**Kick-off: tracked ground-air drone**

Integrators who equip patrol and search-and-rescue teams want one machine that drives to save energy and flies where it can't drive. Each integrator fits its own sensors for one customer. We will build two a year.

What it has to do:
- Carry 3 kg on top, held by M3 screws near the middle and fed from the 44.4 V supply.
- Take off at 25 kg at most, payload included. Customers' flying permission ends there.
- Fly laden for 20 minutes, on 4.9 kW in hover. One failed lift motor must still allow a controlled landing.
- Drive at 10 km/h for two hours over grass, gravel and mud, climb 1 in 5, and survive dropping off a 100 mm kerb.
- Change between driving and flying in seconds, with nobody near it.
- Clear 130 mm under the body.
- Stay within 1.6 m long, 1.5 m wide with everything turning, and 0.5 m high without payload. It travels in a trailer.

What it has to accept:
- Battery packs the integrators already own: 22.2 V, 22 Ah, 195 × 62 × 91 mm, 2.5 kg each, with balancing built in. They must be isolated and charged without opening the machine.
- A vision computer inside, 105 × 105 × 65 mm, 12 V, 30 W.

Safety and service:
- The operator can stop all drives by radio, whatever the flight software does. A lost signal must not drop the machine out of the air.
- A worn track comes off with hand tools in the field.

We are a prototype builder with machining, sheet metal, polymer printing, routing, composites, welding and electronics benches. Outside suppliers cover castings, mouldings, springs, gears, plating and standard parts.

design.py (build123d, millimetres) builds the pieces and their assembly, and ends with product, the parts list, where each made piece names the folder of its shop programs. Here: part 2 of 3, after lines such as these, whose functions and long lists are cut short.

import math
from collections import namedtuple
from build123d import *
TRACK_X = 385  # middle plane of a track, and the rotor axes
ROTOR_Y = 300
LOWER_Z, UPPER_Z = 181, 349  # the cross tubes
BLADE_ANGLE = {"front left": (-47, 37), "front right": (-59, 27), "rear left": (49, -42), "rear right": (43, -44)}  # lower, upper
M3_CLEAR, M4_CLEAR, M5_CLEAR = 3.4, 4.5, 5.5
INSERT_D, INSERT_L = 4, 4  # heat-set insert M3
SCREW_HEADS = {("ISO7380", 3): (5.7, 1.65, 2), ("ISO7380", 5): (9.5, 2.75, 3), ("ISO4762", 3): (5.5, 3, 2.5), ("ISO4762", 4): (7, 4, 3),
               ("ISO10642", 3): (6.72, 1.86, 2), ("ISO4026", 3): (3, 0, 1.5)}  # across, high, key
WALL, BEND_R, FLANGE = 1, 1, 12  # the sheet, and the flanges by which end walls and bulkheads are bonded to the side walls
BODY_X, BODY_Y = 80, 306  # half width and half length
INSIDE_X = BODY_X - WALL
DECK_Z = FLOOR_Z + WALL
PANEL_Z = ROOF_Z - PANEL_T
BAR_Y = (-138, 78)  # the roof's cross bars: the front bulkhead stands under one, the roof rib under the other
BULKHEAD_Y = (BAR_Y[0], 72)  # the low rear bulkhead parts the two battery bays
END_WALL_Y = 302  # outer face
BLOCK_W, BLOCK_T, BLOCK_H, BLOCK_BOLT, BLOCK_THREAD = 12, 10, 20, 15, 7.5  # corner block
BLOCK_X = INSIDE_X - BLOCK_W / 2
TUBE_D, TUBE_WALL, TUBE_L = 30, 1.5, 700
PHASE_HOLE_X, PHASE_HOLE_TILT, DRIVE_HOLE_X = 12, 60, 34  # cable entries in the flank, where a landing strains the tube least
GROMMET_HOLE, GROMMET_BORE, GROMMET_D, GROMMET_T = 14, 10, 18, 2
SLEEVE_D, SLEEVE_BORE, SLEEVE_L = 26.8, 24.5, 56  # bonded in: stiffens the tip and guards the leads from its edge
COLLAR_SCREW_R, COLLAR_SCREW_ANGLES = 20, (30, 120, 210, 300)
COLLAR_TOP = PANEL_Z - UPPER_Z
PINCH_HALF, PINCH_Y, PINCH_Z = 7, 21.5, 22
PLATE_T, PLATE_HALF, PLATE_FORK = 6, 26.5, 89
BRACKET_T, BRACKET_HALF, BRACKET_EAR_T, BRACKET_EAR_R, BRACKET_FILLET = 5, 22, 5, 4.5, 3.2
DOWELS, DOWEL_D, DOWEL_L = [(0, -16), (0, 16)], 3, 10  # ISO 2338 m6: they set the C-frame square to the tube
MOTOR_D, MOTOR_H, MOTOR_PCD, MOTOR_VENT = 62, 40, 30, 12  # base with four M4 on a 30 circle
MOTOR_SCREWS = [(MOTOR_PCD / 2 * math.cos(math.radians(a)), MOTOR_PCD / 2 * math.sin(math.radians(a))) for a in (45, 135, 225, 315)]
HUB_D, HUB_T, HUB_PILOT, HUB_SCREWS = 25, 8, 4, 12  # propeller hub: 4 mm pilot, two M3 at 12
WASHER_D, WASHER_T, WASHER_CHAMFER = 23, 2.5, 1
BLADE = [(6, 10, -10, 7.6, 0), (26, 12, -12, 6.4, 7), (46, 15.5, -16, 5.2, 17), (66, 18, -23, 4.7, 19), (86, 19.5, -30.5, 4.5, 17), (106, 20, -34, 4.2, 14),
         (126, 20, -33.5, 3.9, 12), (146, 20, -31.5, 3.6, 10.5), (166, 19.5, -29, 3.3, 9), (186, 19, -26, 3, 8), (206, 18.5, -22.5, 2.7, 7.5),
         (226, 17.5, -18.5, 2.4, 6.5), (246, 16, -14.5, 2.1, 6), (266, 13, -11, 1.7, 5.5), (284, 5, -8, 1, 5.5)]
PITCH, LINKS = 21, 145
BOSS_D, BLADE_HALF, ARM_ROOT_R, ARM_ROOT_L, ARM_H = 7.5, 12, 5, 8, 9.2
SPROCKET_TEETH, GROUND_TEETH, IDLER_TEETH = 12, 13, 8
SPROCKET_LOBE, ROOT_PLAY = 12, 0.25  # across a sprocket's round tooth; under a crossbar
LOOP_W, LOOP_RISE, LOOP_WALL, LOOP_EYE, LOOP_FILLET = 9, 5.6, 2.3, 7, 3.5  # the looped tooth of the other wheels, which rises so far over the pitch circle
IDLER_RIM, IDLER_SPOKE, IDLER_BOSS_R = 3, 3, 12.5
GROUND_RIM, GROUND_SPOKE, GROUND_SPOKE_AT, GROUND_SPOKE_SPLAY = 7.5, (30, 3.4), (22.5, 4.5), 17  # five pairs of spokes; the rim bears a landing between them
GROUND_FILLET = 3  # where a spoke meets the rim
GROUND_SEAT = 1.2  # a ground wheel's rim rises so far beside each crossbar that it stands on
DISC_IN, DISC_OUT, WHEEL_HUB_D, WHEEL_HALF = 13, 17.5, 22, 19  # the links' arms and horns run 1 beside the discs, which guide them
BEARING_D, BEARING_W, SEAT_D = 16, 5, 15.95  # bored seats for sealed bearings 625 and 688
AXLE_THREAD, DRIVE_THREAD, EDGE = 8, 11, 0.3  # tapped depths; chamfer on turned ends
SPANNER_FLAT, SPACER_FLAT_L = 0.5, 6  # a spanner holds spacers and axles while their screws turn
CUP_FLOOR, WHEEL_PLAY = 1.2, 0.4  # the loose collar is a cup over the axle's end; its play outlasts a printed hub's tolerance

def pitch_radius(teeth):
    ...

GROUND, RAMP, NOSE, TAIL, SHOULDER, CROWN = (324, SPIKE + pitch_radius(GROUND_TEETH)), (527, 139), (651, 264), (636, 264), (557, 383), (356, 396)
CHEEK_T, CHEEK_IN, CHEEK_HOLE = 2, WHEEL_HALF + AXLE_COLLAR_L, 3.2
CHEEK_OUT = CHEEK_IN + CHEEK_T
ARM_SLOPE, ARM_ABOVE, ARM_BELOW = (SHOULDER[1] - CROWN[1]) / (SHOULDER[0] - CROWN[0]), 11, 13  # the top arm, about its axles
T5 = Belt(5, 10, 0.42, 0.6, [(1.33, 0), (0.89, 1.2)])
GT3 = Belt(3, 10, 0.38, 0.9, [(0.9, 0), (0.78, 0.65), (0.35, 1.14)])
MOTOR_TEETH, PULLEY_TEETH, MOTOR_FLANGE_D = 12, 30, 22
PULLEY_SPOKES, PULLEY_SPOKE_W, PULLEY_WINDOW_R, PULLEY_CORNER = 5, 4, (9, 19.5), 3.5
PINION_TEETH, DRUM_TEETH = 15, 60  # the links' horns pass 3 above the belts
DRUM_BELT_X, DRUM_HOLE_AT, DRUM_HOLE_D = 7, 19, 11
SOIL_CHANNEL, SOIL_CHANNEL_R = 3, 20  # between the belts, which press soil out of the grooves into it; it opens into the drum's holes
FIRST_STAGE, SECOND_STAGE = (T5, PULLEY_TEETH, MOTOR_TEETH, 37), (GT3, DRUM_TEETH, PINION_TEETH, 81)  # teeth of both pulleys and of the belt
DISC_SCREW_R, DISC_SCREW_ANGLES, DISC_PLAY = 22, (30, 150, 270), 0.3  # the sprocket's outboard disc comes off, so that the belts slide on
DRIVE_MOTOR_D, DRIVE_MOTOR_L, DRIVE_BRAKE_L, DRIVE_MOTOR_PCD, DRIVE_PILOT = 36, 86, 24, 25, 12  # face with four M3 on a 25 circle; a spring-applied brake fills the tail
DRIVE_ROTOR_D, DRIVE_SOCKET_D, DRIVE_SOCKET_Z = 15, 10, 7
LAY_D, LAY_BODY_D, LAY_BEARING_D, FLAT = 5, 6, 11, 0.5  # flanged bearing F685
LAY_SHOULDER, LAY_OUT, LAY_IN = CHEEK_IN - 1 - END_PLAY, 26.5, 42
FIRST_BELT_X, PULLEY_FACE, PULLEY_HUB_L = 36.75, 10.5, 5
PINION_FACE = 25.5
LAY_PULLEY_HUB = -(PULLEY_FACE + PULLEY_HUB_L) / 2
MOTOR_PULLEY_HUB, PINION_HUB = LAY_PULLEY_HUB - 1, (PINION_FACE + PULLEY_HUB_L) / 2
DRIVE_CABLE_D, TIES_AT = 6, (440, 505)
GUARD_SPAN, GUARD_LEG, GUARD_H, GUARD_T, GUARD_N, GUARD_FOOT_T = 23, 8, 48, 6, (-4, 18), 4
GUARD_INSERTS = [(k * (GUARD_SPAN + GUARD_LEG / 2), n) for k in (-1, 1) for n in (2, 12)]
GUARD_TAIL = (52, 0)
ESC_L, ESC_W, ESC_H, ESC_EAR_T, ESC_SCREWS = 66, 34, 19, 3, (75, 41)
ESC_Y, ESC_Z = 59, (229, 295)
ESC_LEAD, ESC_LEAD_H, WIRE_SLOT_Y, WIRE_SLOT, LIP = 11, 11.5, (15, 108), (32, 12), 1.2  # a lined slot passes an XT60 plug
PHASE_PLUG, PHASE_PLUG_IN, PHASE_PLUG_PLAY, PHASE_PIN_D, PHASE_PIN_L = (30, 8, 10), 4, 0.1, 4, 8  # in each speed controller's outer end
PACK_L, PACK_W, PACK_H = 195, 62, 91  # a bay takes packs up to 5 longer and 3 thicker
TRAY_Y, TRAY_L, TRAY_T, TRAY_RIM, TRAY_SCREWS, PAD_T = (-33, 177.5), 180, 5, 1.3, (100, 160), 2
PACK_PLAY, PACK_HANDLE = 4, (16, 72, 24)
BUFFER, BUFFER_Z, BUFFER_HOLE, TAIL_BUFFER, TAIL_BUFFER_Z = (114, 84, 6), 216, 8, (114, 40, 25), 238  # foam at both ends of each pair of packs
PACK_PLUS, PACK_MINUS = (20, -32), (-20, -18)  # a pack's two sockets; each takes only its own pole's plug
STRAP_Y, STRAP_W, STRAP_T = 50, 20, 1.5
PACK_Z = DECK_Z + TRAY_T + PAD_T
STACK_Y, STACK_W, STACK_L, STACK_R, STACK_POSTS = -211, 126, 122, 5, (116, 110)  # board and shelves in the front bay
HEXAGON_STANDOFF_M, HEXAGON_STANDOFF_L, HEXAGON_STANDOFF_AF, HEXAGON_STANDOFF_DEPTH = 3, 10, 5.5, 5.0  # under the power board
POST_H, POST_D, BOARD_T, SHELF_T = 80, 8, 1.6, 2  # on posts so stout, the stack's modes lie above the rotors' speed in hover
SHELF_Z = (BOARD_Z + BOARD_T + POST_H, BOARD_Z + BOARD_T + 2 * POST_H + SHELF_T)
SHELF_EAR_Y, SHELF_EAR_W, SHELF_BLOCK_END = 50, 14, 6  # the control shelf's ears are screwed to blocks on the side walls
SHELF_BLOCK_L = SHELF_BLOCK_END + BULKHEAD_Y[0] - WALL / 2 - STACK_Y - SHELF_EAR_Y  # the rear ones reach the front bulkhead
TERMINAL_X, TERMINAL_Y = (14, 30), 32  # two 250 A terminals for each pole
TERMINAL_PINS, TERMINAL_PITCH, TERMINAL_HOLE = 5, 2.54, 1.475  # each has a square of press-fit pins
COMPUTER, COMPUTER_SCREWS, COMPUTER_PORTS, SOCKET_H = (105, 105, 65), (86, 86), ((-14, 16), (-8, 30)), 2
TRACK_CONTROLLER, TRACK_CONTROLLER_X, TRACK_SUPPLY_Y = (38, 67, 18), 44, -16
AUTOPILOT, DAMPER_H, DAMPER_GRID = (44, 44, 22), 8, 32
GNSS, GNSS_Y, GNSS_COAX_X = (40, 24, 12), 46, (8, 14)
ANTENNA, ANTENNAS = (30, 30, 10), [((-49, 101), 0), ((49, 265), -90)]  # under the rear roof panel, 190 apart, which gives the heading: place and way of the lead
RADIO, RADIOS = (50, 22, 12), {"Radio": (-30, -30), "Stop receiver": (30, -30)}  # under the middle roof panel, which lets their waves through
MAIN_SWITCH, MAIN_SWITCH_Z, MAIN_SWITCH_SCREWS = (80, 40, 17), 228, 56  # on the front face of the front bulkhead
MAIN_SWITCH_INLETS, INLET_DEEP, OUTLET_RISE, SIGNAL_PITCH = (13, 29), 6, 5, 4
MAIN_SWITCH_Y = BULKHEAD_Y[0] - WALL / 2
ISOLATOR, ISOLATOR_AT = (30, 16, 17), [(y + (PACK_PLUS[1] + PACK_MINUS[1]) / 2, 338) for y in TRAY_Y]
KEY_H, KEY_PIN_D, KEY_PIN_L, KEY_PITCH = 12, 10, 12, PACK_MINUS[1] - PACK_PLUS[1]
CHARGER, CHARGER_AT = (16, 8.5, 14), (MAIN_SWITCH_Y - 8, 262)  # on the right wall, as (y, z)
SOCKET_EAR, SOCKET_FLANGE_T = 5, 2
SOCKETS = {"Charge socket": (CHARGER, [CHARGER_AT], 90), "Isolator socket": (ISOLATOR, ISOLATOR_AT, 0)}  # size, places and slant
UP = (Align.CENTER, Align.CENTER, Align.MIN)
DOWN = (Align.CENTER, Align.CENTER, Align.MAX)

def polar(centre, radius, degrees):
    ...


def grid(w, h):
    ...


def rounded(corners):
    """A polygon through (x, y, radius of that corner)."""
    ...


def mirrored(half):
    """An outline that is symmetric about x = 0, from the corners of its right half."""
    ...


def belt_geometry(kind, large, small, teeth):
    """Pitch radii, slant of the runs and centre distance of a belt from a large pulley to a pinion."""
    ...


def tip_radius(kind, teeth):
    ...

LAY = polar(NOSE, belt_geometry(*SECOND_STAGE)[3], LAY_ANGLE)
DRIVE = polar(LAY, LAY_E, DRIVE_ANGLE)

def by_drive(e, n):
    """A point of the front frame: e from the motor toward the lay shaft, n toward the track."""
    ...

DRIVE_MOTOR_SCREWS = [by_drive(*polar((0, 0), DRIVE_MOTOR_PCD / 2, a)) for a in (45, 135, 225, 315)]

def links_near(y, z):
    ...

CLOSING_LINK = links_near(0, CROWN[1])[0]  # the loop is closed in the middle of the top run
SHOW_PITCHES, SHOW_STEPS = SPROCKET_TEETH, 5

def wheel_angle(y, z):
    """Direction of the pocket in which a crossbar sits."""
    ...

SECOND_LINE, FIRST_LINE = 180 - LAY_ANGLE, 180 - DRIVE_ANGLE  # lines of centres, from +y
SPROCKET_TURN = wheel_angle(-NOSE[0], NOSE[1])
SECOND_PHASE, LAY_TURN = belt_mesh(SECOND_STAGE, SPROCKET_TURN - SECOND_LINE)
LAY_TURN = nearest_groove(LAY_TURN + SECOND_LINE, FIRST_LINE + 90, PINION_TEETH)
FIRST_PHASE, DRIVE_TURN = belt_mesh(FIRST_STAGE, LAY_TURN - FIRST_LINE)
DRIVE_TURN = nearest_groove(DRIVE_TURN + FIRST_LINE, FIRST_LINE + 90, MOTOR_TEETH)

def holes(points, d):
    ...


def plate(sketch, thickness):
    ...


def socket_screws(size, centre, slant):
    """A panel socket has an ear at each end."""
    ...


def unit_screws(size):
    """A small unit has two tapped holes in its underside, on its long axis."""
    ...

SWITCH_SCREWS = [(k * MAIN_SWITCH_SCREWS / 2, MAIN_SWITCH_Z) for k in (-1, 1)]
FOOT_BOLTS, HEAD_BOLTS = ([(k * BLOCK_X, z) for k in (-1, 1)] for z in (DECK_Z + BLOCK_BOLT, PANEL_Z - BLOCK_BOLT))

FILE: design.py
def spoke_windows(hub_r, rim_r, spokes, width, corner):
    """The openings between hub and rim; a spoke lies on +x."""
    with BuildSketch(mode=Mode.PRIVATE) as windows:
        Circle(rim_r)
        Circle(hub_r, mode=Mode.SUBTRACT)
        with PolarLocations(rim_r, spokes):
            Rectangle(2 * rim_r, width, mode=Mode.SUBTRACT)
        fillet(windows.vertices(), corner)
    return windows.sketch


def pulley_section(kind, teeth):
    """With a groove on +x: a trapezium for T5, round-bottomed for GT3."""
    with BuildSketch(mode=Mode.PRIVATE) as section:
        Circle(tip_radius(kind, teeth))
        with PolarLocations(tip_radius(kind, teeth), teeth):
            if kind == T5:
                Polygon((0.3, 1.7), (-1.95, 0.9), (-1.95, -0.9), (0.3, -1.7), align=None, mode=Mode.SUBTRACT)
            else:
                SlotOverall(2.6, 2, mode=Mode.SUBTRACT)
    return section.sketch


def tip_of(teeth):
    return pitch_radius(teeth) + LOOP_RISE


def wheel_disc(teeth):
    """The crossbars sit in the pockets between the teeth, one of them on +x."""
    radius, between = pitch_radius(teeth), 180 / teeth
    root = radius - BOSS_D / 2 - ROOT_PLAY + GROUND_SEAT * (teeth == GROUND_TEETH)
    with BuildSketch() as disc:
        Circle(root)
        if teeth == SPROCKET_TEETH:
            with PolarLocations(radius - 0.5, teeth, start_angle=between):
                Circle(SPROCKET_LOBE / 2)
                Rectangle(6, SPROCKET_LOBE - 1.5, align=(Align.MAX, Align.CENTER))
                Circle(SPROCKET_LOBE / 2 - 2.6, mode=Mode.SUBTRACT)
            with PolarLocations(21, 6):
                Circle(7, mode=Mode.SUBTRACT)
        else:
            with PolarLocations(tip_of(teeth) - LOOP_W, teeth, start_angle=between):
                SlotOverall(2 * LOOP_W, LOOP_W)
            fillet([v for v in disc.vertices() if abs(math.hypot(v.X, v.Y) - root) < 0.01 and abs(v.Y) > 0.01], LOOP_FILLET)
            with PolarLocations(tip_of(teeth) - LOOP_WALL - LOOP_EYE / 2, teeth, start_angle=between):
                SlotOverall(LOOP_EYE, LOOP_W - 2 * LOOP_WALL, mode=Mode.SUBTRACT)
        if teeth == IDLER_TEETH:
            add(spoke_windows(IDLER_BOSS_R, root - IDLER_RIM, teeth, IDLER_SPOKE, 1.5), mode=Mode.SUBTRACT)
        elif teeth == GROUND_TEETH:
            with PolarLocations(radius, teeth):
                Circle(BOSS_D / 2 + ROOT_PLAY, mode=Mode.SUBTRACT)
            Circle(root - GROUND_RIM, mode=Mode.SUBTRACT)
            with PolarLocations(GROUND_SPOKE_AT[0], 5):
                for k in (-1, 1):
                    with Locations((0, k * GROUND_SPOKE_AT[1])):
                        Rectangle(*GROUND_SPOKE, rotation=k * GROUND_SPOKE_SPLAY)
            Circle(WHEEL_HUB_D / 2 + 2)
            fillet([v for v in disc.vertices() if abs(math.hypot(v.X, v.Y) - root + GROUND_RIM) < 0.01 and abs(v.Y) > 0.01], GROUND_FILLET)
    return disc.sketch


DISC_SCREWS = [polar((0, 0), DISC_SCREW_R, a) for a in DISC_SCREW_ANGLES]


def wheel(teeth, drum=False):
    """Two toothed discs, or one and a belt drum, on a hub with a bearing seat at each end."""
    disc = wheel_disc(teeth)
    with BuildPart() as part:
        for z in [-DISC_OUT] if drum else [-DISC_OUT, DISC_IN]:
            extrude(Pos(0, 0, z) * disc, amount=DISC_OUT - DISC_IN, dir=(0, 0, 1))
        if drum:  # the second stage's pulley, open along its length like the discs
            extrude(pulley_section(GT3, DRUM_TEETH), amount=DISC_IN, both=True)
            with BuildSketch():
                Circle(pitch_radius(teeth))
                Circle(SOIL_CHANNEL_R, mode=Mode.SUBTRACT)
            extrude(amount=SOIL_CHANNEL / 2, both=True, mode=Mode.SUBTRACT)
            with PolarLocations(DRUM_HOLE_AT, 6):
                Cylinder(DRUM_HOLE_D / 2, 2 * DISC_IN, mode=Mode.SUBTRACT)
            with Locations(*[(x, y, DISC_IN) for x, y in DISC_SCREWS]):
                Cylinder(INSERT_D / 2, INSERT_L + 2, align=DOWN, mode=Mode.SUBTRACT)
        Cylinder(WHEEL_HUB_D / 2, 2 * WHEEL_HALF)
        Hole(BEARING_D / 2 - 1.2)
        with Locations(Plane.XY.offset(WHEEL_HALF), Plane.YX.offset(WHEEL_HALF)):
            Cylinder(SEAT_D / 2, BEARING_W, align=DOWN, mode=Mode.SUBTRACT)
            Cone(SEAT_D / 2, SEAT_D / 2 + 0.4, 0.4, align=DOWN, mode=Mode.SUBTRACT)
    return part.part


def make_track_idler_wheel():
    return wheel(IDLER_TEETH)


def make_track_ground_wheel():
    return wheel(GROUND_TEETH)


def make_track_drive_sprocket():
    return wheel(SPROCKET_TEETH, drum=True)


def make_sprocket_disc():  # centred by the sprocket's hub
    teeth = wheel_disc(SPROCKET_TEETH)
    with BuildPart() as disc:
        extrude(teeth, amount=DISC_OUT - DISC_IN, dir=(0, 0, 1))
        Hole((WHEEL_HUB_D + DISC_PLAY) / 2)
        chamfer(disc.edges().filter_by(GeomType.CIRCLE).group_by(SortBy.RADIUS)[-2].sort_by(Axis.Z)[0], 0.5)
        with Locations(*DISC_SCREWS):
            Hole(M3_CLEAR / 2)
    return disc.part


# ================================================================ inside the body
def make_battery_tray():  # open at both ends, where the packs meet their buffers
    with BuildPart() as tray:
        Box(2 * (PACK_W + PACK_PLAY + TRAY_RIM), TRAY_L, TRAY_T + PAD_T + 5, align=UP)
        with Locations((0, 0, TRAY_T)):
            Box(2 * (PACK_W + PACK_PLAY), TRAY_L, PACK_H, align=UP, mode=Mode.SUBTRACT)
        with BuildSketch():
            with GridLocations(42, 1, 2, 1), Locations((0, -75), (0, 75)):
                RectangleRounded(38, 20, 4)
            with GridLocations(39, 35, 3, 2):
                RectangleRounded(34, 31, 4)
        extrude(amount=TRAY_T, mode=Mode.SUBTRACT)
        with Locations((0, -STRAP_Y), (0, STRAP_Y)):  # the straps pass under the tray and up through its rim
            Box(3 * PACK_W, STRAP_W + 2, STRAP_T + 0.5, align=UP, mode=Mode.SUBTRACT)
            with Locations((-PACK_W - 5, 0), (PACK_W + 5, 0)):
                Box(10, STRAP_W + 2, PACK_H, align=UP, mode=Mode.SUBTRACT)
        with Locations(*grid(*TRAY_SCREWS)):
            Cylinder(INSERT_D / 2, TRAY_T, align=UP, mode=Mode.SUBTRACT)
    return tray.part


def make_battery_pad():
    with BuildSketch() as pad:
        RectangleRounded(2 * PACK_W - 1, TRAY_L, 4)
    return plate(pad.sketch, PAD_T)


def make_battery_buffer():  # its holes take the heads of the main switch's screws
    with BuildSketch() as buffer:
        RectangleRounded(*BUFFER[:2], 4)
        add(holes([(x, z - BUFFER_Z) for x, z in SWITCH_SCREWS], BUFFER_HOLE), mode=Mode.SUBTRACT)
    return plate(buffer.sketch, BUFFER[2])


def make_tail_buffer():  # keeps the rear packs off the lower tube and its leads
    with BuildSketch() as buffer:
        RectangleRounded(*TAIL_BUFFER[:2], 4)
    return plate(buffer.sketch, TAIL_BUFFER[2])


SHELF_EARS = grid(2 * BLOCK_X, 2 * SHELF_EAR_Y)
SHELF_UNITS = [("Track controller", TRACK_CONTROLLER, (TRACK_CONTROLLER_X, 0)), ("Track controller", TRACK_CONTROLLER, (-TRACK_CONTROLLER_X, 0)), ("Satellite receiver", GNSS, (0, GNSS_Y))]
SHELF_SCREWS = [(x + u, y + v) for _, size, (x, y) in SHELF_UNITS for u, v in unit_screws(size)] + grid(DAMPER_GRID, DAMPER_GRID)


def make_computer_shelf():
    with BuildSketch() as shelf:
        RectangleRounded(STACK_W, STACK_L, STACK_R)
        add(holes(grid(*STACK_POSTS) + grid(*COMPUTER_SCREWS), M3_CLEAR), mode=Mode.SUBTRACT)
        RectangleRounded(70, 70, 10, mode=Mode.SUBTRACT)
    return plate(shelf.sketch, SHELF_T)


def make_control_shelf():  # its ears tie the top of the stack to both side walls
    tip, near, far = INSIDE_X - 0.5, SHELF_EAR_Y - SHELF_EAR_W / 2, SHELF_EAR_Y + SHELF_EAR_W / 2
    ear = [(STACK_W / 2, near, 4), (tip, near, 3), (tip, far, 3), (STACK_W / 2 + 4, far, 4), (STACK_W / 2, STACK_L / 2, 4)]
    with BuildSketch() as shelf:
        add(mirrored([(x, -y, r) for x, y, r in ear[::-1]] + ear))
        add(holes(grid(*STACK_POSTS) + SHELF_SCREWS + SHELF_EARS, M3_CLEAR), mode=Mode.SUBTRACT)
    return plate(shelf.sketch, SHELF_T)


def make_shelf_block():  # bonded to a side wall, and tapped M3 for an ear of the control shelf
    with BuildPart() as block:
        with Locations((0, -SHELF_BLOCK_END)):
            Box(BLOCK_W, SHELF_BLOCK_L, BLOCK_T, align=(Align.CENTER, Align.MIN, Align.CENTER))
        Hole(1.5)
    return block.part


def make_power_board():
    with BuildSketch() as board:
        RectangleRounded(STACK_W, STACK_L, STACK_R)
        add(holes(grid(*STACK_POSTS), 3.2), mode=Mode.SUBTRACT)
        with Locations(*[(k * x, TERMINAL_Y) for k in (-1, 1) for x in TERMINAL_X]), GridLocations(TERMINAL_PITCH, TERMINAL_PITCH, TERMINAL_PINS, TERMINAL_PINS):
            Circle(TERMINAL_HOLE / 2, mode=Mode.SUBTRACT)
    return plate(board.sketch, BOARD_T)


# ================================================================ bought units
def make_rotor_motor_base():
    window = rounded([(18.5, -6.5, 1.5), (25, -10.5, 1.5), (28.5, 0, 20), (25, 10.5, 1.5), (18.5, 6.5, 1.5)])
    with BuildPart() as base:
        with BuildSketch(Plane.XZ):
            Polygon((4.05, 0), (20, 0), (MOTOR_D / 2, 4), (MOTOR_D / 2, 9), (MOTOR_D / 2 - 3, 9), (MOTOR_D / 2 - 3, 7), (11, 7), (11, 30), (4.05, 30), align=None)
        revolve(axis=Axis.Z)
        with BuildSketch():
            with PolarLocations(0, 6):
                add(window)
        extrude(amount=9, mode=Mode.SUBTRACT)
        with Locations(*MOTOR_SCREWS):
            Cylinder(2, 6.5, align=UP, mode=Mode.SUBTRACT)
        Cylinder(5.5, 3, align=UP, mode=Mode.SUBTRACT)
    return base.part


def make_rotor_motor_winding():
    with BuildPart() as winding:
        with BuildSketch(Plane.XY.offset(10)):
            Circle(26.5)
            Circle(11, mode=Mode.SUBTRACT)
            with PolarLocations(22, 12):
                Rectangle(12, 1.5, mode=Mode.SUBTRACT)
        extrude(amount=20)
    return winding.part


def make_rotor_motor_ring():
    with BuildPart() as magnets:
        with Locations((0, 0, 10)):
            Cylinder(MOTOR_D / 2, 19, align=UP)
        chamfer(magnets.edges().sort_by(Axis.Z)[0], 0.6)
        with BuildSketch(Plane.XY.offset(14)):  # the seam between the magnets' band and its end ring
            Circle(MOTOR_D / 2)
            Circle(MOTOR_D / 2 - 0.5, mode=Mode.SUBTRACT)
        extrude(amount=1, mode=Mode.SUBTRACT)
        Hole(27.2)
    return magnets.part


def make_rotor_motor_cap():
    window = rounded([(13, -6, 2), (24, -14, 2), (28.5, 0, 20), (24, 14, 2), (13, 6, 2)])
    with BuildPart() as cap:
        with BuildSketch(Plane.XZ):
            Polygon((0, 1), (5, 1), (5, 2.9), (4, 2.9), (4, 30.1), (10, 30.1), (10, 33), (28, 31), (28, 29), (MOTOR_D / 2, 29), (MOTOR_D / 2, 32), (28, 34), (12, 37),
                    (12, MOTOR_H), (HUB_PILOT / 2 - 0.02, MOTOR_H), (HUB_PILOT / 2 - 0.02, MOTOR_H + 6), (0, MOTOR_H + 6), align=None)
        revolve(axis=Axis.Z)
        with BuildSketch(Plane.XY.offset(30)):
            with PolarLocations(0, 5):
                add(window)
        extrude(amount=10, mode=Mode.SUBTRACT)
        with Locations((-HUB_SCREWS / 2, 0, MOTOR_H), (HUB_SCREWS / 2, 0, MOTOR_H)):
            Cylinder(1.5, 7, align=DOWN, mode=Mode.SUBTRACT)
    return cap.part


def propeller(hand):
    """Two blades along x, lifting toward +z when they turn anticlockwise (hand 1) or clockwise (-1)."""
    foil = [(0, 0.04), (0.12, 0.42), (0.35, 0.52), (0.7, 0.36), (0.97, 0.1), (1, 0), (0.97, -0.1), (0.7, -0.26), (0.35, -0.46), (0.12, -0.38)]
    sections = []
    for r, lead, trail, thick, angle in BLADE:
        points = [(r, hand * (y := lead + (trail - lead) * u), y * math.tan(math.radians(angle)) + thick * v) for u, v in foil]
        sections.append(Wire([Edge.make_spline([Vector(p) for p in points], periodic=True, parameters=list(range(len(foil) + 1)))]))
    blade = Solid.make_loft(sections)
    with BuildPart() as part:
        Cylinder(HUB_D / 2, HUB_T)
        with PolarLocations(0, 2):
            add(blade)
        with Locations(Plane.XY.offset(HUB_T / 2), Plane.YX.offset(HUB_T / 2)):
            Cylinder(HUB_D / 2 + 0.5, 3, align=UP, mode=Mode.SUBTRACT)
        Hole(HUB_PILOT / 2)
        with Locations((-HUB_SCREWS / 2, 0), (HUB_SCREWS / 2, 0)):
            Hole(1.6)
    return part.part


def phase_plug_section(play=0):
    """Two bevelled corners key it."""
    x, y = PHASE_PLUG[0] / 2 + play, PHASE_PLUG[1] / 2 + play
    return mirrored([(x, -y, 0), (x, y - 2, 0), (x - 2, y, 0)])


def make_speed_controller():  # the motor's plug goes into its end on +x
    with BuildPart() as esc:
        Box(ESC_L, ESC_W, ESC_H, align=UP)
        chamfer(esc.edges().filter_by(Axis.X).group_by(Axis.Z)[-1], 3)
        with Locations((4, 0, ESC_H)), GridLocations(1, 4.6, 1, 6):
            Box(ESC_L - 8, 2.4, 5, mode=Mode.SUBTRACT)
        socket = at((ESC_L / 2, 0, ESC_LEAD_H), X)
        with BuildSketch(socket):
            add(phase_plug_section(PHASE_PLUG_PLAY))
        extrude(amount=-PHASE_PLUG_IN, mode=Mode.SUBTRACT)
        with Locations(socket), GridLocations(ESC_LEAD, 1, 3, 1):
            Cylinder(PHASE_PIN_D / 2, PHASE_PLUG_IN + PHASE_PIN_L + 1, align=DOWN, mode=Mode.SUBTRACT)
        with BuildSketch():
            for x, y in grid(*ESC_SCREWS):
                SlotCenterPoint((x - math.copysign(3.5, x), y - math.copysign(3, y)), (x, y), 8)
            add(holes(grid(*ESC_SCREWS), 3.2), mode=Mode.SUBTRACT)
        extrude(amount=ESC_EAR_T)
    return esc.part

def make_track_motor():  # its face is z = 0, the shaft points to +z
    with BuildPart() as motor:
        Cylinder(DRIVE_MOTOR_D / 2, DRIVE_MOTOR_L, align=DOWN)
        chamfer(motor.edges().sort_by(Axis.Z)[0], 2)
        Cylinder(DRIVE_PILOT / 2, 2, align=UP)
        with Locations((0, 0, 2)):
            Cylinder(LAY_D / 2 + 0.03, DRIVE_MOTOR_L, align=DOWN, mode=Mode.SUBTRACT)
        with Locations((0, 0, -9)):
            Cylinder(DRIVE_ROTOR_D / 2 + 0.4, DRIVE_MOTOR_L - DRIVE_BRAKE_L - 18, align=DOWN, mode=Mode.SUBTRACT)
        with PolarLocations(DRIVE_MOTOR_PCD / 2, 4, start_angle=45):
            Cylinder(1.5, 6, align=DOWN, mode=Mode.SUBTRACT)
        with BuildSketch(Plane((*polar((0, 0), DRIVE_MOTOR_D / 2 - 1, 45), -DRIVE_SOCKET_Z), x_dir=Z, z_dir=X + Y)):  # a keyed socket for phases, Hall sensors and brake
            Circle(DRIVE_SOCKET_D / 2)
            Circle(DRIVE_SOCKET_D / 2 - 1, mode=Mode.SUBTRACT)
            with Locations((DRIVE_SOCKET_D / 2 - 1, 0)):
                Rectangle(1.2, 2)
        extrude(amount=SOCKET_H + 1)
    return motor.part


def make_track_motor_shaft():
    with BuildPart() as shaft:
        with Locations((0, 0, LAY_IN - CHEEK_IN)):
            Cylinder(LAY_D / 2, LAY_IN - CHEEK_IN + DRIVE_MOTOR_L - 3, align=DOWN)
            with Locations((LAY_D / 2, 0)):
                Box(2 * FLAT, LAY_D, LAY_IN - CHEEK_IN - 3, align=DOWN, mode=Mode.SUBTRACT)
        with Locations((0, 0, -9.1)):  # the magnets
            Cylinder(DRIVE_ROTOR_D / 2, DRIVE_MOTOR_L - DRIVE_BRAKE_L - 18.2, align=DOWN)
    return shaft.part


def pulley(kind, teeth, bore, face, hub_d, hub_z, screws):
    """Its teeth are centred on z = 0, with set screws in the hub at hub_z: on +x, and a second on +y."""
    with BuildPart() as part:
        extrude(pulley_section(kind, teeth), amount=face / 2, both=True)
        if teeth == MOTOR_TEETH:
            with Locations((0, 0, -face / 2 - 0.5), (0, 0, face / 2 + 0.5)):
                Cylinder(MOTOR_FLANGE_D / 2, 1)
        if teeth == PULLEY_TEETH:
            extrude(spoke_windows(*PULLEY_WINDOW_R, PULLEY_SPOKES, PULLEY_SPOKE_W, PULLEY_CORNER), amount=face, both=True, mode=Mode.SUBTRACT)
        with Locations((0, 0, hub_z)):
            Cylinder(hub_d / 2, PULLEY_HUB_L)
            with Locations(*(Plane.YZ, Plane.ZX)[:screws]):
                Cylinder(1.5, hub_d, align=UP, mode=Mode.SUBTRACT)
        Hole(bore / 2)
    return part.part


def make_motor_pulley():
    return pulley(T5, MOTOR_TEETH, LAY_D, PULLEY_FACE, 13, MOTOR_PULLEY_HUB, 1)


def make_lay_pulley():
    return pulley(T5, PULLEY_TEETH, LAY_D, PULLEY_FACE, 15, LAY_PULLEY_HUB, 2)


def make_lay_pinion():  # no flanges: the belts slide on, and the sprocket's discs guide them
    return pulley(GT3, PINION_TEETH, LAY_BODY_D, PINION_FACE, 14, PINION_HUB, 2)


def belt(stage, first, middles):
    """Endless belts round a large pulley at the origin and a pinion on +x."""
    r1, r2, slant, centres = belt_geometry(*stage)
    run, wrap, (kind, _, _, teeth) = centres * math.cos(slant), r2 * (math.pi - 2 * slant), stage

    def point(s, h):
        s %= teeth * kind.pitch
        if s < run + wrap:
            t, back = math.pi / 2 - slant - max(s - run, 0) / r2, max(run - s, 0)
            return centres + (r2 + h) * math.cos(t) - back * math.sin(t), (r2 + h) * math.sin(t) + back * math.cos(t)
        t, back = slant - math.pi / 2 - max(s - 2 * run - wrap, 0) / r1, max(2 * run + wrap - s, 0)
        return (r1 + h) * math.cos(t) - back * math.sin(t), (r1 + h) * math.sin(t) + back * math.cos(t)

    flank = [(u, -kind.cords - depth) for u, depth in kind.tooth]
    tooth = [*((-u, h) for u, h in flank), *flank[::-1], (kind.pitch / 2, 0.06 - kind.cords)]
    with BuildPart() as part:
        with BuildSketch(*[Plane.XY.offset(z) for z in middles]):
            with BuildLine():
                Line(point(0, kind.back), point(run, kind.back))
                ThreePointArc(point(run, kind.back), (centres + r2 + kind.back, 0), point(run + wrap, kind.back))
                Line(point(run + wrap, kind.back), point(2 * run + wrap, kind.back))
                ThreePointArc(point(2 * run + wrap, kind.back), (-r1 - kind.back, 0), point(0, kind.back))
            make_face()
            Polygon(*[point(first + k * kind.pitch + u, h) for k in range(teeth) for u, h in tooth][::-1], align=None, mode=Mode.SUBTRACT)
        extrude(amount=kind.width / 2, both=True)
    return part.part


def make_motor_belt():
    return belt(FIRST_STAGE, FIRST_PHASE, [0])


def make_sprocket_belts():
    return belt(SECOND_STAGE, SECOND_PHASE, [-DRUM_BELT_X, DRUM_BELT_X])


def make_lay_bearing_outer():
    with BuildPart() as outer:
        Cylinder(LAY_BEARING_D / 2, BEARING_W, align=UP)
        Cylinder(6.25, 1, align=UP)
        Hole(3.5)
    return outer.part


def unit(size, screws, sockets=()):
    """A cased unit that stands on z = 0, with M3 holes in its underside, and keyed sockets: (middle, outward, wide, high)."""
    with BuildPart() as case:
        Box(*size, align=UP)
        fillet(case.edges().filter_by(Axis.Z), 2)
        if screws:
            with Locations(*screws):
                Cylinder(1.5, 6, align=UP, mode=Mode.SUBTRACT)
        for middle, outward, wide, high in sockets:
            with BuildSketch(at(middle, outward)):
                Rectangle(wide + 1.6, high + 1.6)
                Rectangle(wide, high, mode=Mode.SUBTRACT)
                with Locations((0, high / 2)):
                    Rectangle(2, 2, mode=Mode.SUBTRACT)
            extrude(amount=SOCKET_H)
    return case.part


def make_flight_controller():
    half = AUTOPILOT[0] / 2
    sockets = [((k * half, 6, 16), X * k, 24, 5) for k in (-1, 1)] + [((0, -half, 16), -Y, 36, 9), ((0, half, 14), Y, 5 * SIGNAL_PITCH, 5)]
    return unit(AUTOPILOT, grid(DAMPER_GRID, DAMPER_GRID), sockets)


def make_battery_pack():  # a square socket for plus, a long one for minus, and a webbing handle
    wide, long, high = PACK_HANDLE
    case = unit((PACK_W, PACK_L, PACK_H), [], [((*PACK_PLUS, PACK_H), Z, 9, 9), ((*PACK_MINUS, PACK_H), Z, 9, 14)])
    with BuildPart() as pack:
        with BuildSketch(Plane.YZ):
            with Locations((0, PACK_H)):
                RectangleRounded(long, 2 * high, 12)
                RectangleRounded(long - 2 * STRAP_T, 2 * (high - STRAP_T), 12 - STRAP_T, mode=Mode.SUBTRACT)
        extrude(amount=wide / 2, both=True)
        add(case)
    return pack.part


def make_main_switch():  # the packs and the signals come in at its upper edge, +y; the outlets are on its face, the charge tap at its end
    (long, high, deep), both = MAIN_SWITCH, (-1, 1)
    sockets = [((k * x, high / 2, INLET_DEEP), Y, 9, 9) for k in both for x in MAIN_SWITCH_INLETS] + [((0, high / 2, INLET_DEEP), Y, 12, 6)]
    sockets += [((k * x, OUTLET_RISE, deep), Z, 10, 10) for k in both for x in TERMINAL_X] + [((0, OUTLET_RISE, deep), Z, 7, 7)]
    return unit(MAIN_SWITCH, [(x, 0) for x, _ in SWITCH_SCREWS], [*sockets, ((-long / 2, 0, MAIN_SWITCH_Y - CHARGER_AT[0]), -X, 13, 7)])


def make_track_controller():  # sockets for the motor, the signal and the supply
    _, long, high = TRACK_CONTROLLER
    return unit(TRACK_CONTROLLER, unit_screws(TRACK_CONTROLLER), [((0, -long / 2, UPPER_Z - SHELF_Z[1] - SHELF_T), -Y, 28, 10), ((0, -29, high), Z, 28, 4), ((0, TRACK_SUPPLY_Y, high), Z, 5, 11)])


def panel_socket(size):
    """Its flange lies on the wall's outside, z = 0, and its body goes through."""
    long, wide, deep = size
    with BuildPart() as socket:
        with BuildSketch():
            RectangleRounded(long, wide, 2)
        extrude(amount=-deep)
        with BuildSketch():
            RectangleRounded(long + 4 * SOCKET_EAR - 2, wide + 3, 3)
            with GridLocations(long + 2 * SOCKET_EAR, 1, 2, 1):
                Circle(1.6, mode=Mode.SUBTRACT)
        extrude(amount=SOCKET_FLANGE_T)
    return socket.part


def make_isolator_socket():
    with BuildPart() as socket:
        add(panel_socket(ISOLATOR))
        with Locations((0, 0, SOCKET_FLANGE_T)), GridLocations(KEY_PITCH, 1, 2, 1):
            Cylinder(KEY_PIN_D / 2, KEY_PIN_L + 1, align=DOWN, mode=Mode.SUBTRACT)
    return socket.part


def make_loop_key():  # its two sprung pins are joined inside the grip
    with BuildPart() as key:
        Box(*ISOLATOR[:2], KEY_H, align=UP)
        fillet(key.edges().filter_by(Axis.Z), 2)
        with Locations((0, 0, KEY_H - 5)):  # for a pull cord
            Cylinder(2, ISOLATOR[1], rotation=(90, 0, 0), mode=Mode.SUBTRACT)
        with GridLocations(KEY_PITCH, 1, 2, 1):
            Cylinder(KEY_PIN_D / 2 + 0.01, KEY_PIN_L, align=DOWN)
    return key.part


def make_charge_socket():
    with BuildPart() as socket:
        add(panel_socket(CHARGER))
        with BuildSketch(Plane.XY.offset(SOCKET_FLANGE_T)):  # its dust cap
            RectangleRounded(CHARGER[0] + 2, CHARGER[1] + 2, 3)
        extrude(amount=3)
    return socket.part


def make_phase_plug():  # z = 0 is the controller's end. The contacts clip into the housing once their leads have passed the tube and both grommets
    with BuildPart() as plug:
        with BuildSketch(Plane.XY.offset(-PHASE_PLUG_IN)):
            add(phase_plug_section())
        extrude(amount=PHASE_PLUG[2])
        with Locations((0, 0, -PHASE_PLUG_IN)), GridLocations(ESC_LEAD, 1, 3, 1):
            Cylinder(PHASE_PIN_D / 2 + 0.01, PHASE_PIN_L, align=DOWN)
    return plug.part


def make_satellite_receiver():  # sockets for the flight controller and for two antennas
    return unit(GNSS, unit_screws(GNSS), [((0, 0, GNSS[2]), Z, 8, 5), ((sum(GNSS_COAX_X) / 2, GNSS[1] / 2, GNSS[2] / 2), Y, 11, 5)])


def make_satellite_antenna():  # its face, z = 0, is bonded to the roof panel
    return unit(ANTENNA, [], [((ANTENNA[0] / 2, 0, ANTENNA[2] / 2), X, 5, 5)])


def roof_radio():  # its face, z = 0, is bonded to the roof panel
    return unit(RADIO, [], [((-RADIO[0] / 2, 0, RADIO[2] / 2), -X, 8, 5)])


def make_computer():
    with BuildPart() as computer:
        add(unit(COMPUTER, grid(*COMPUTER_SCREWS), [((x, -COMPUTER[1] / 2, z), -Y, 9, 6) for x, z in COMPUTER_PORTS]))
        with Locations((0, 0, COMPUTER[2])), GridLocations(8, 1, 11, 1):  # cooling fins
            Box(5, COMPUTER[1], 30, align=DOWN, mode=Mode.SUBTRACT)
    return computer.part


def make_damper():  # on four, the flight controller resonates at 24 Hz across and 41 Hz upright, well under the rotors' 70 Hz and more
    with BuildPart() as damper:
        Cylinder(4, DAMPER_H, align=UP)
        Cylinder(1.5, 4.6, align=UP, mode=Mode.SUBTRACT)
        with Locations((0, 0, DAMPER_H)):
            Cylinder(1.5, 4.5, align=UP)
    return damper.part


def make_strap():
    high = PACK_Z + PACK_H - DECK_Z - STRAP_T - 0.5
    with BuildPart() as strap:
        with BuildSketch(Plane.XZ):
            with Locations((0, high / 2)):
                RectangleRounded(2 * PACK_W + 2 * STRAP_T, high + 2 * STRAP_T, STRAP_T)
                Rectangle(2 * PACK_W, high, mode=Mode.SUBTRACT)
        extrude(amount=STRAP_W / 2, both=True)
    return strap.part


def make_cable_tie():  # round the top arm of the inboard cheek and the motor's cable; x is inboard
    high = (ARM_ABOVE + ARM_BELOW) / 2 * math.cos(math.atan(ARM_SLOPE))
    loop = [(-CHEEK_T, -high), (0, -high), (DRIVE_CABLE_D + 0.6, -4), (DRIVE_CABLE_D + 0.6, 4), (0, high), (-CHEEK_T, high)]
    with BuildPart() as tie:
        with BuildSketch():
            inside = Polygon(*loop, align=None)
            offset(amount=1)
            add(inside, mode=Mode.SUBTRACT)
        extrude(amount=2.4, both=True)
    return tie.part


def make_dowel():
    with BuildPart() as dowel:
        Cylinder(DOWEL_D / 2, DOWEL_L, align=UP)
        chamfer(dowel.edges().filter_by(GeomType.CIRCLE), EDGE)
    return dowel.part


def make_hexagon_standoff_standoff():
    up = (Align.CENTER, Align.CENTER, Align.MIN)
    with BuildPart() as standoff:
        Cylinder(0.59 * HEXAGON_STANDOFF_AF, HEXAGON_STANDOFF_L, align=up)
        chamfer(standoff.edges().filter_by(GeomType.CIRCLE), 0.08 * HEXAGON_STANDOFF_AF)  # turned ends, which cut the hexagon's corners
        with BuildSketch():
            RegularPolygon(HEXAGON_STANDOFF_AF / 2, 6, major_radius=False, rotation=30)
        extrude(amount=HEXAGON_STANDOFF_L, mode=Mode.INTERSECT)
        with Locations((0, 0, 0), (0, 0, HEXAGON_STANDOFF_L - HEXAGON_STANDOFF_DEPTH)):
            Cylinder(HEXAGON_STANDOFF_M / 2, HEXAGON_STANDOFF_DEPTH, align=up, mode=Mode.SUBTRACT)  # threads, at their major diameter
    return standoff.part


def make_shelf_post():
    with BuildPart() as post:
        Cylinder(POST_D / 2, POST_H, align=UP)
        with Locations((0, 0, POST_H - 15)), PolarLocations(POST_D / 2, 2):
            Box(2 * SPANNER_FLAT, POST_D, SPACER_FLAT_L, mode=Mode.SUBTRACT)
        with Locations((0, 0, POST_H)):
            Cylinder(1.5, 10, align=DOWN, mode=Mode.SUBTRACT)
        Cylinder(1.5, 6, align=DOWN)
    return post.part


def screw(kind, d, length):
    """ISO 7380 button, ISO 4762 cap, ISO 10642 countersunk or ISO 4026 set screw."""
    head_d, head_h, key = SCREW_HEADS[kind, d]
    top = head_h if kind in ("ISO7380", "ISO4762") else 0
    with BuildPart() as part:
        Cylinder(d / 2, length, align=DOWN)
        if kind == "ISO7380":
            Cylinder(head_d / 2, 0.25 * head_h, align=UP)
            with Locations((0, 0, 0.25 * head_h)):
                Cone(head_d / 2, 0.27 * head_d, 0.75 * head_h, align=UP)
        elif kind == "ISO4762":
            Cylinder(head_d / 2, head_h, align=UP)
        elif kind == "ISO10642":
            Cone(d / 2, head_d / 2, head_h, align=DOWN)
        with BuildSketch(Plane.XY.offset(top)):
            RegularPolygon(key / 2, 6, major_radius=False)
        extrude(amount=-0.4 * d, mode=Mode.SUBTRACT)
    return part.part


def nut(d, flats, height):
    with BuildSketch() as sketch:
        RegularPolygon(flats / 2, 6, major_radius=False)
        Circle(d / 2, mode=Mode.SUBTRACT)
    return plate(sketch.sketch, height)


def make_lock_nut():  # ISO 10511 M3
    with BuildPart() as lock_nut:
        add(nut(3, 5.5, 2.4))
        Cylinder(2.6, 4, align=UP)
        Hole(1.5)
    return lock_nut.part


def make_wall_grommet():  # lines a wire slot; z = 0 is the wall's middle
    length, width = WIRE_SLOT
    with BuildPart() as grommet:
        with BuildSketch():
            SlotOverall(length, width, rotation=90)
        extrude(amount=WALL / 2, both=True)
        with BuildSketch(Plane.XY.offset(WALL / 2), Plane.XY.offset(-WALL / 2 - LIP)):
            SlotOverall(length + 2 * LIP, width + 2 * LIP, rotation=90)
        extrude(amount=LIP)
        with BuildSketch():
            SlotOverall(length - 2 * LIP, width - 2 * LIP, rotation=90)
        extrude(amount=WALL + LIP, both=True, mode=Mode.SUBTRACT)
    return grommet.part


def make_tube_grommet():  # as it lies, bent to the tube, whose axis is x
    outer, inner = TUBE_D / 2, TUBE_D / 2 - TUBE_WALL
    with BuildPart() as grommet:
        with BuildSketch(Plane.YZ):
            for radius in (outer, inner - GROMMET_T):
                add(Circle(radius + GROMMET_T, mode=Mode.PRIVATE) - Circle(radius, mode=Mode.PRIVATE))
        extrude(amount=GROMMET_D, both=True)
        with BuildSketch(Plane.YZ):
            Circle(outer)
            Circle(inner, mode=Mode.SUBTRACT)
        add(extrude(amount=GROMMET_D, both=True, mode=Mode.PRIVATE) & Cylinder(GROMMET_HOLE / 2, TUBE_D, align=UP, mode=Mode.PRIVATE))
        Cylinder(GROMMET_D / 2, TUBE_D, align=UP, mode=Mode.INTERSECT)
        Cylinder(GROMMET_BORE / 2, TUBE_D, align=UP, mode=Mode.SUBTRACT)
    return grommet.part


def make_insert():
    with BuildPart() as insert:
        Cylinder(INSERT_D / 2, INSERT_L, align=DOWN)
        Hole(1.5)
    return insert.part


# ================================================================ where each copy goes, in the order of assembly
PLACES, BODIES, JOINS, ORDER = {}, {"frame": []}, [], []
JOINTS, LOOPS, DRIVES, COUPLES, FOLLOWERS, ROLLING, SPIN = [], [], [], [], [], [], {}
SIDES, ENDS = {1: "left", -1: "right"}, {-1: "front", 1: "rear"}
X, Y, Z = Vector(1, 0, 0), Vector(0, 1, 0), Vector(0, 0, 1)


def at(origin, z=Z, x=None):
    return Location(Plane(origin, x_dir=x or (Y if abs(z.X) > 0.9 else X), z_dir=z))


def copy(piece, places, body="frame"):
    first = len(PLACES.setdefault(piece, []))
    PLACES[piece] += places
    names = [f"{piece}-{first + k + 1}" for k in range(len(places))]
    BODIES.setdefault(body, []).extend(names)
    return names


def step(steps, names, way, travel=25):
    steps.append({"put": names, "from": [round(v, 4) for v in way], "travel": travel} if steps else {"put": names})


def fit(steps, piece, places, way=None, travel=25, body="frame"):
    """Puts copies in, from their own +z side unless another way is given."""
    names = copy(piece, places, body)
    step(steps, names, way or Plane(places[0]).z_dir, travel)
    return names


def group(name):
    ORDER.append({"group": name, "steps": []})
    return ORDER[-1]["steps"]


def join(kind, a, others):
    JOINS.extend([a, b, kind] for b in others)


def hinge(name, origin, axis):
    JOINTS.append({"name": name, "type": "hinge", "on": "frame", "moves": name, "at": list(origin), "axis": list(axis)})


def inserts(steps, host, places, body="frame"):
    join("press", host, fit(steps, "Insert", places, travel=8, body=body))


def posts(z, way=Z):
    return [at((x, STACK_Y + y, z), way) for x, y in grid(*STACK_POSTS)]


def build_shelves():
    on = lambda x, y, z: (x, STACK_Y + y, z)
    low, high = SHELF_Z
    steps = group("computer shelf")
    fit(steps, "Computer shelf", [at(on(0, 0, low))])
    fit(steps, "Computer", [at(on(0, 0, low + SHELF_T))])
    fit(steps, "Button screw M3x6", [at(on(x, y, low), -Z) for x, y in grid(*COMPUTER_SCREWS)])
    steps = group("flight controller")
    fit(steps, "Flight controller", [at(on(0, 0, high + SHELF_T + DAMPER_H))])
    fit(steps, "Damper", [at(on(x, y, high + SHELF_T)) for x, y in grid(DAMPER_GRID, DAMPER_GRID)], -Z)
    steps = group("control shelf")
    fit(steps, "Control shelf", [at(on(0, 0, high))])
    step(steps, ["@flight controller"], Z)
    for piece, _, (x, y) in SHELF_UNITS:
        fit(steps, piece, [at(on(x, y, high + SHELF_T))])
    fit(steps, "Button screw M3x6", [at(on(x, y, high), -Z) for x, y in SHELF_SCREWS])


def build_cross_plate(piece, y, foot, head):
    """A bulkhead or the roof rib, with corner blocks for the floor at its foot and for the roof at its head."""
    steps = group(piece.lower())
    [name] = fit(steps, piece, [at((0, y - WALL / 2, 0), Y, -X)])
    for k in (-1, 1):
        fit(steps, "Corner block", [at((x, y + k * (WALL + BLOCK_T) / 2, z), way) for x in (-BLOCK_X, BLOCK_X) for z, way in [(DECK_Z, -Z)] * foot + [(PANEL_Z, Z)] * head], Y * k)
    for fastener, k in (("Cap screw M3x25", -1), ("Nut M3", 1)):
        fit(steps, fastener, [at((x, y + k * (WALL / 2 + BLOCK_T), z), Y * k) for x, z in FOOT_BOLTS * foot + HEAD_BOLTS * head], travel=30)
    return steps, name


def build_bulkheads():
    buffer = lambda y, k: [at((0, y + k * WALL / 2, BUFFER_Z), Y * k, X * -k)]
    front, rear = BULKHEAD_Y
    steps, name = build_cross_plate("Front bulkhead", front, foot=True, head=True)
    fit(steps, "Main switch", [at((0, MAIN_SWITCH_Y, MAIN_SWITCH_Z), -Y)])
    fit(steps, "Button screw M3x5", [at((x, front + WALL / 2, z), Y) for x, z in SWITCH_SCREWS])
    join("glue", name, fit(steps, "Battery buffer", buffer(front, 1)))
    steps, name = build_cross_plate("Rear bulkhead", rear, foot=True, head=False)
    for k in (-1, 1):
        join("glue", name, fit(steps, "Battery buffer", buffer(rear, k)))
    build_cross_plate("Roof rib", BAR_Y[1], foot=False, head=True)


def on_right_wall(centre, out=0, slant=0):
    return at((-BODY_X - out, *centre), -X, Vector(0, *polar((0, 0), 1, slant)))


def fit_sockets(steps, piece, size, centres, slant):
    screws = [point for centre in centres for point in socket_screws(size, centre, slant)]
    fit(steps, piece, [on_right_wall(centre, slant=slant) for centre in centres])
    fit(steps, "Button screw M3x8", [on_right_wall(point, SOCKET_FLANGE_T) for point in screws])
    fit(steps, "Lock nut M3", [on_right_wall(point, -WALL) * Rot(180, 0, 0) for point in screws])


def end_wall_place(end):
    return at((0, end * END_WALL_Y, 0), Y * -end, X * end)


def build_rear_end_wall():
    steps = group("rear end wall")
    [wall] = fit(steps, "End wall", [end_wall_place(1)])
    join("glue", wall, fit(steps, "Tail buffer", [at((0, END_WALL_Y - WALL, TAIL_BUFFER_Z), -Y)]))


def build_side_wall(side):
    """Gives the wall's clamps: (copy, end, height of the tube)."""
    clamps, names, screws = [], [], []
    for end in ENDS:
        for z, up in ((LOWER_Z, -1), (UPPER_Z, 1)):
            names.append(f"{ENDS[end]} {SIDES[side]} {'upper' if up > 0 else 'lower'} clamp")
            steps, hand = group(names[-1]), -side * end * up
            on = lambda u, v, w: (side * (INSIDE_X - w), end * (ROTOR_Y + u), z + up * v)
            [clamp] = fit(steps, "Body clamp" if hand > 0 else "Mirrored body clamp", [at(on(0, 0, 0), X * -side, Y * end * hand)])
            ring_screws = [polar((0, 0), COLLAR_SCREW_R, a) for a in COLLAR_SCREW_ANGLES]
            inserts(steps, clamp, [at(on(u, v, 0), X * side) for u, v in ring_screws])
            inserts(steps, clamp, [at(on(-PINCH_HALF, PINCH_Y, PINCH_Z), Y * -end)])
            if up > 0:
                inserts(steps, clamp, [at(on(0, COLLAR_TOP, INSIDE_X - BLOCK_X))])
            screws += [at(on(u, v, -WALL), X * side) for u, v in ring_screws]
            clamps.append((clamp, end, z))
    steps = group(f"{SIDES[side]} wall")
    [wall] = fit(steps, "Side wall" if side > 0 else "Right side wall", [at((side * (BODY_X - WALL / 2) - WALL / 2, 0, 0), X)])
    for name in names:
        step(steps, ["@" + name], X * -side)
    fit(steps, "Button screw M3x5", screws)
    fit(steps, "Speed controller", [at((side * BODY_X, end * ESC_Y, z), X * side, Y * end) for end in ENDS for z in ESC_Z])
    ears = [(end * ESC_Y + u, z + v) for end in ENDS for z in ESC_Z for u, v in grid(*ESC_SCREWS)]
    fit(steps, "Button screw M3x10", [at((side * (BODY_X + ESC_EAR_T), y, z), X * side) for y, z in ears])
    fit(steps, "Lock nut M3", [at((side * INSIDE_X, y, z), X * -side) for y, z in ears])
    join("snap", wall, fit(steps, "Wall grommet", [at((side * (BODY_X - WALL / 2), k * y, z), X * side) for k in (-1, 1) for y in WIRE_SLOT_Y for z in ESC_Z], travel=6))
    blocks = fit(steps, "Shelf block", [at((x, STACK_Y + y, SHELF_Z[1] - BLOCK_T / 2)) for x, y in SHELF_EARS if x * side > 0], X * -side)
    join("glue", wall, blocks)
    join("glue", "Front bulkhead-1", blocks[1:])
    if side < 0:
        for piece, socket in SOCKETS.items():
            fit_sockets(steps, piece, *socket)
    return clamps


def phase_way(end, up):
    """The way out of a tube's phase holes; up is 1 on a lower tube."""
    return Vector(0, -end * math.sin(math.radians(PHASE_HOLE_TILT)), up * math.cos(math.radians(PHASE_HOLE_TILT)))


def build_tube(end, z):
    steps = group(f"{ENDS[end]} {'upper' if z == UPPER_Z else 'lower'} tube")
    up = 1 if z == UPPER_Z else -1
    [tube] = fit(steps, "Cross tube", [at((0, end * ROTOR_Y, z), Z * up, X * -end * up)])
    for side in SIDES:
        join("glue", tube, fit(steps, "Tube sleeve", [at((side * TUBE_L / 2, end * ROTOR_Y, z), X * side)], travel=SLEEVE_L + 5))
    return tube


def build_rotor(side, end, up):
    """A motor with its plate, bracket and propeller; up is 1 where it stands and -1 where it hangs."""
    name, z = f"{ENDS[end]} {SIDES[side]} {'lower' if up > 0 else 'upper'} rotor", LOWER_Z if up > 0 else UPPER_Z
    on = lambda h, u=0, v=0: (side * TRACK_X + u, end * ROTOR_Y + v, z + up * h)
    angle, hand = BLADE_ANGLE[f"{ENDS[end]} {SIDES[side]}"][up < 0], -side * end * up
    blade, seat = Vector(*polar((0, 0), 1, angle)), PLATE_T / 2 + MOTOR_H
    steps = group(name)
    fixed = [copy(piece, [at(on(PLATE_T / 2), Z * up)])[0] for piece in ("Rotor motor base", "Rotor motor winding")]
    turning = [copy(piece, [at(on(PLATE_T / 2), Z * up, blade)], name)[0] for piece in ("Rotor motor cap", "Rotor motor ring")]
    step(steps, fixed + turning, Z)
    [fork] = fit(steps, "Motor plate", [at(on(-up * PLATE_T / 2), Z, X * side)], Z * -up)
    join("press", fork, fit(steps, "Dowel pin", [at(on(PLATE_T / 2, u, v), Z * -up) for u, v in DOWELS], travel=12))
    fit(steps, "Frame bracket", [at(on(-PLATE_T / 2), Z * -up)])
    fit(steps, "Cap screw M4x16", [at(on(-PLATE_T / 2 - BRACKET_T, u, v), Z * -up) for u, v in MOTOR_SCREWS])
    fit(steps, "Anticlockwise propeller" if hand > 0 else "Clockwise propeller", [at(on(seat + HUB_T / 2), Z, blade)], Z * up, body=name)
    fit(steps, "Propeller washer", [at(on(seat + HUB_T), Z * up, blade)], body=name)
    fit(steps, "Propeller screw", [at(on(seat + HUB_T + WASHER_T, *polar((0, 0), k * HUB_SCREWS / 2, angle)), Z * up) for k in (-1, 1)], body=name)
    hinge(name, on(seat), Z)
    DRIVES.append({"joint": name, "by": [fixed[0], turning[0]], "rated": 1.3, "peak": 2.1, "speed": 36000})
    SPIN[name] = hand
    return "@" + name


def across(side, offset, y, z, way=1, angle=0):
    """A place on an axle of a C-frame: offset and way count outboard from the track's middle."""
    return at((side * (TRACK_X + offset), y, z), X * side * way, Vector(0, *polar((0, 0), 1, angle)))


def disc_screws(side, offset):
    return [across(side, offset, *polar((-NOSE[0], NOSE[1]), DISC_SCREW_R, SPROCKET_TURN + side * a)) for a in DISC_SCREW_ANGLES]


def link_copy(side, n):
    return f"Closing link-{1 + (side < 0)}" if n == CLOSING_LINK else f"Track link-{n + (n < CLOSING_LINK) + (LINKS - 1) * (side < 0)}"


def build_wheel(name, side, y, z, teeth):
    piece = {SPROCKET_TEETH: "Track drive sprocket", GROUND_TEETH: "Track ground wheel", IDLER_TEETH: "Track idler wheel"}[teeth]
    kind = "Sprocket" if teeth == SPROCKET_TEETH else "Wheel"
    steps = group(name)
    [hub] = fit(steps, piece, [across(side, 0, y, z, angle=wheel_angle(y, z))], body=name)
    if teeth == SPROCKET_TEETH:
        inserts(steps, hub, disc_screws(side, DISC_IN), name)
    for way in (-1, 1):
        place = [across(side, way * (WHEEL_HALF - BEARING_W), y, z, way)]
        outer = copy(f"{kind} bearing outer ring", place, name)
        step(steps, outer + copy(f"{kind} bearing inner ring", place), X * side * way, 10)
        join("press", hub, outer)
    fit(steps, f"{kind} axle", [across(side, 0, y, z)], X * -side, 50)
    fit(steps, f"{kind} collar", [across(side, WHEEL_HALF + WHEEL_PLAY, y, z)], travel=5)
    hinge(name, (side * TRACK_X, y, z), X)
    if teeth == IDLER_TEETH:
        passing = [(links_near(y, z)[0] - k) % LINKS for k in range(-2, SHOW_PITCHES + 3)]
        FOLLOWERS.append({"joint": name, "between": [hub, *(link_copy(side, n) for n in passing)], "pushed": True})
    elif teeth == GROUND_TEETH:
        ROLLING.append([name, hub])
    return hub


def front_cheek(side, way):
    """The place of a cheek's sketch at the front; way is 1 outboard and -1 inboard."""
    return at((side * (TRACK_X + way * (CHEEK_IN + CHEEK_T / 2)) + CHEEK_T / 2, 0, 0), -X, -Y)


def lay_bearing(steps, side, way, cheek):
    place = [across(side, way * (CHEEK_IN - 1), -LAY[0], LAY[1], way)]
    outer, inner = copy("Lay bearing outer ring", place), copy("Lay bearing inner ring", place, f"{SIDES[side]} lay shaft")
    step(steps, outer + inner, X * -side * way, 10)
    join("press", cheek, outer)
    return inner[0]


def pulley_on(steps, side, piece, centre, angle, offset, hub, shaft_d, body, screws=2):
    """Slides a pulley on from the inboard side and sets its screws on the shaft's flats."""
    [name] = fit(steps, piece, [across(side, -offset, -centre[0], centre[1], -1, angle)], travel=45, body=body)
    for flat in (angle, angle - 90 * side)[:screws]:
        y, z = polar((-centre[0], centre[1]), shaft_d / 2 - FLAT + 4, flat)
        fit(steps, "Set screw M3x4", [at((side * (TRACK_X - offset - hub), y, z), Vector(0, *polar((0, 0), 1, flat)))], travel=8, body=body)
    return name

def build_drive(side):
    """The inboard cheek with the motor, the lay shaft, and the outboard cheeks with the guard."""
    name, motor_body, lay_body = SIDES[side], f"{SIDES[side]} track motor", f"{SIDES[side]} lay shaft"
    spot = lambda offset, p, way: across(side, offset, -p[0], p[1], way)
    steps = group(f"{name} drive cheek")
    [cheek] = fit(steps, "Drive cheek", [front_cheek(side, -1)])
    rings = [lay_bearing(steps, side, -1, cheek)]
    motor = copy("Track motor", [across(side, -CHEEK_IN, -DRIVE[0], DRIVE[1], -1, FIRST_LINE - 45 + 45 * side)])
    motor += copy("Track motor shaft", [across(side, -CHEEK_IN, -DRIVE[0], DRIVE[1], -1, DRIVE_TURN)], motor_body)
    step(steps, motor, X * side, 30)
    fit(steps, "Washer M3", [spot(-CHEEK_OUT, p, -1) for p in DRIVE_MOTOR_SCREWS])
    fit(steps, "Cap screw M3x8", [spot(-CHEEK_OUT - 0.5, p, -1) for p in DRIVE_MOTOR_SCREWS])

    steps = group(f"{name} guard")
    e = Vector(0, *polar((0, 0), -1, FIRST_LINE))
    [guard] = fit(steps, f"{name.capitalize()} drive guard", [at((side * (TRACK_X + CHEEK_OUT), -DRIVE[0], DRIVE[1]), X * side, e)])
    inserts(steps, guard, [spot(CHEEK_OUT, by_drive(*p), -1) for p in GUARD_INSERTS])
    fit(steps, "Upper outer cheek", [front_cheek(side, 1)], X * -side)
    [cheek] = fit(steps, "Lower outer cheek", [front_cheek(side, 1)], X * -side)
    fit(steps, "Button screw M3x6", [spot(CHEEK_IN, by_drive(*p), -1) for p in GUARD_INSERTS])
    fit(steps, "Button screw M3x8", [spot(CHEEK_OUT + GUARD_FOOT_T, by_drive(*GUARD_TAIL), 1)])  # its tip and nut stay 2.5 from the sprocket's disc
    fit(steps, "Thin nut M3", [spot(CHEEK_IN, by_drive(*GUARD_TAIL), -1)])
    rings.append(lay_bearing(steps, side, 1, cheek))

    steps = group(lay_body)
    [shaft] = fit(steps, "Lay shaft", [across(side, 0, -LAY[0], LAY[1], -1, LAY_TURN)], body=lay_body)
    join("press", shaft, rings)
    pinion = pulley_on(steps, side, "Lay pinion", LAY, LAY_TURN, 0, PINION_HUB, LAY_BODY_D, lay_body)
    hinge(lay_body, (side * TRACK_X, -LAY[0], LAY[1]), X)
    hinge(motor_body, (side * TRACK_X, -DRIVE[0], DRIVE[1]), X)
    DRIVES.append({"joint": f"{name} sprocket", "by": motor, "rated": 3, "peak": 6, "speed": 3960})
    return pinion
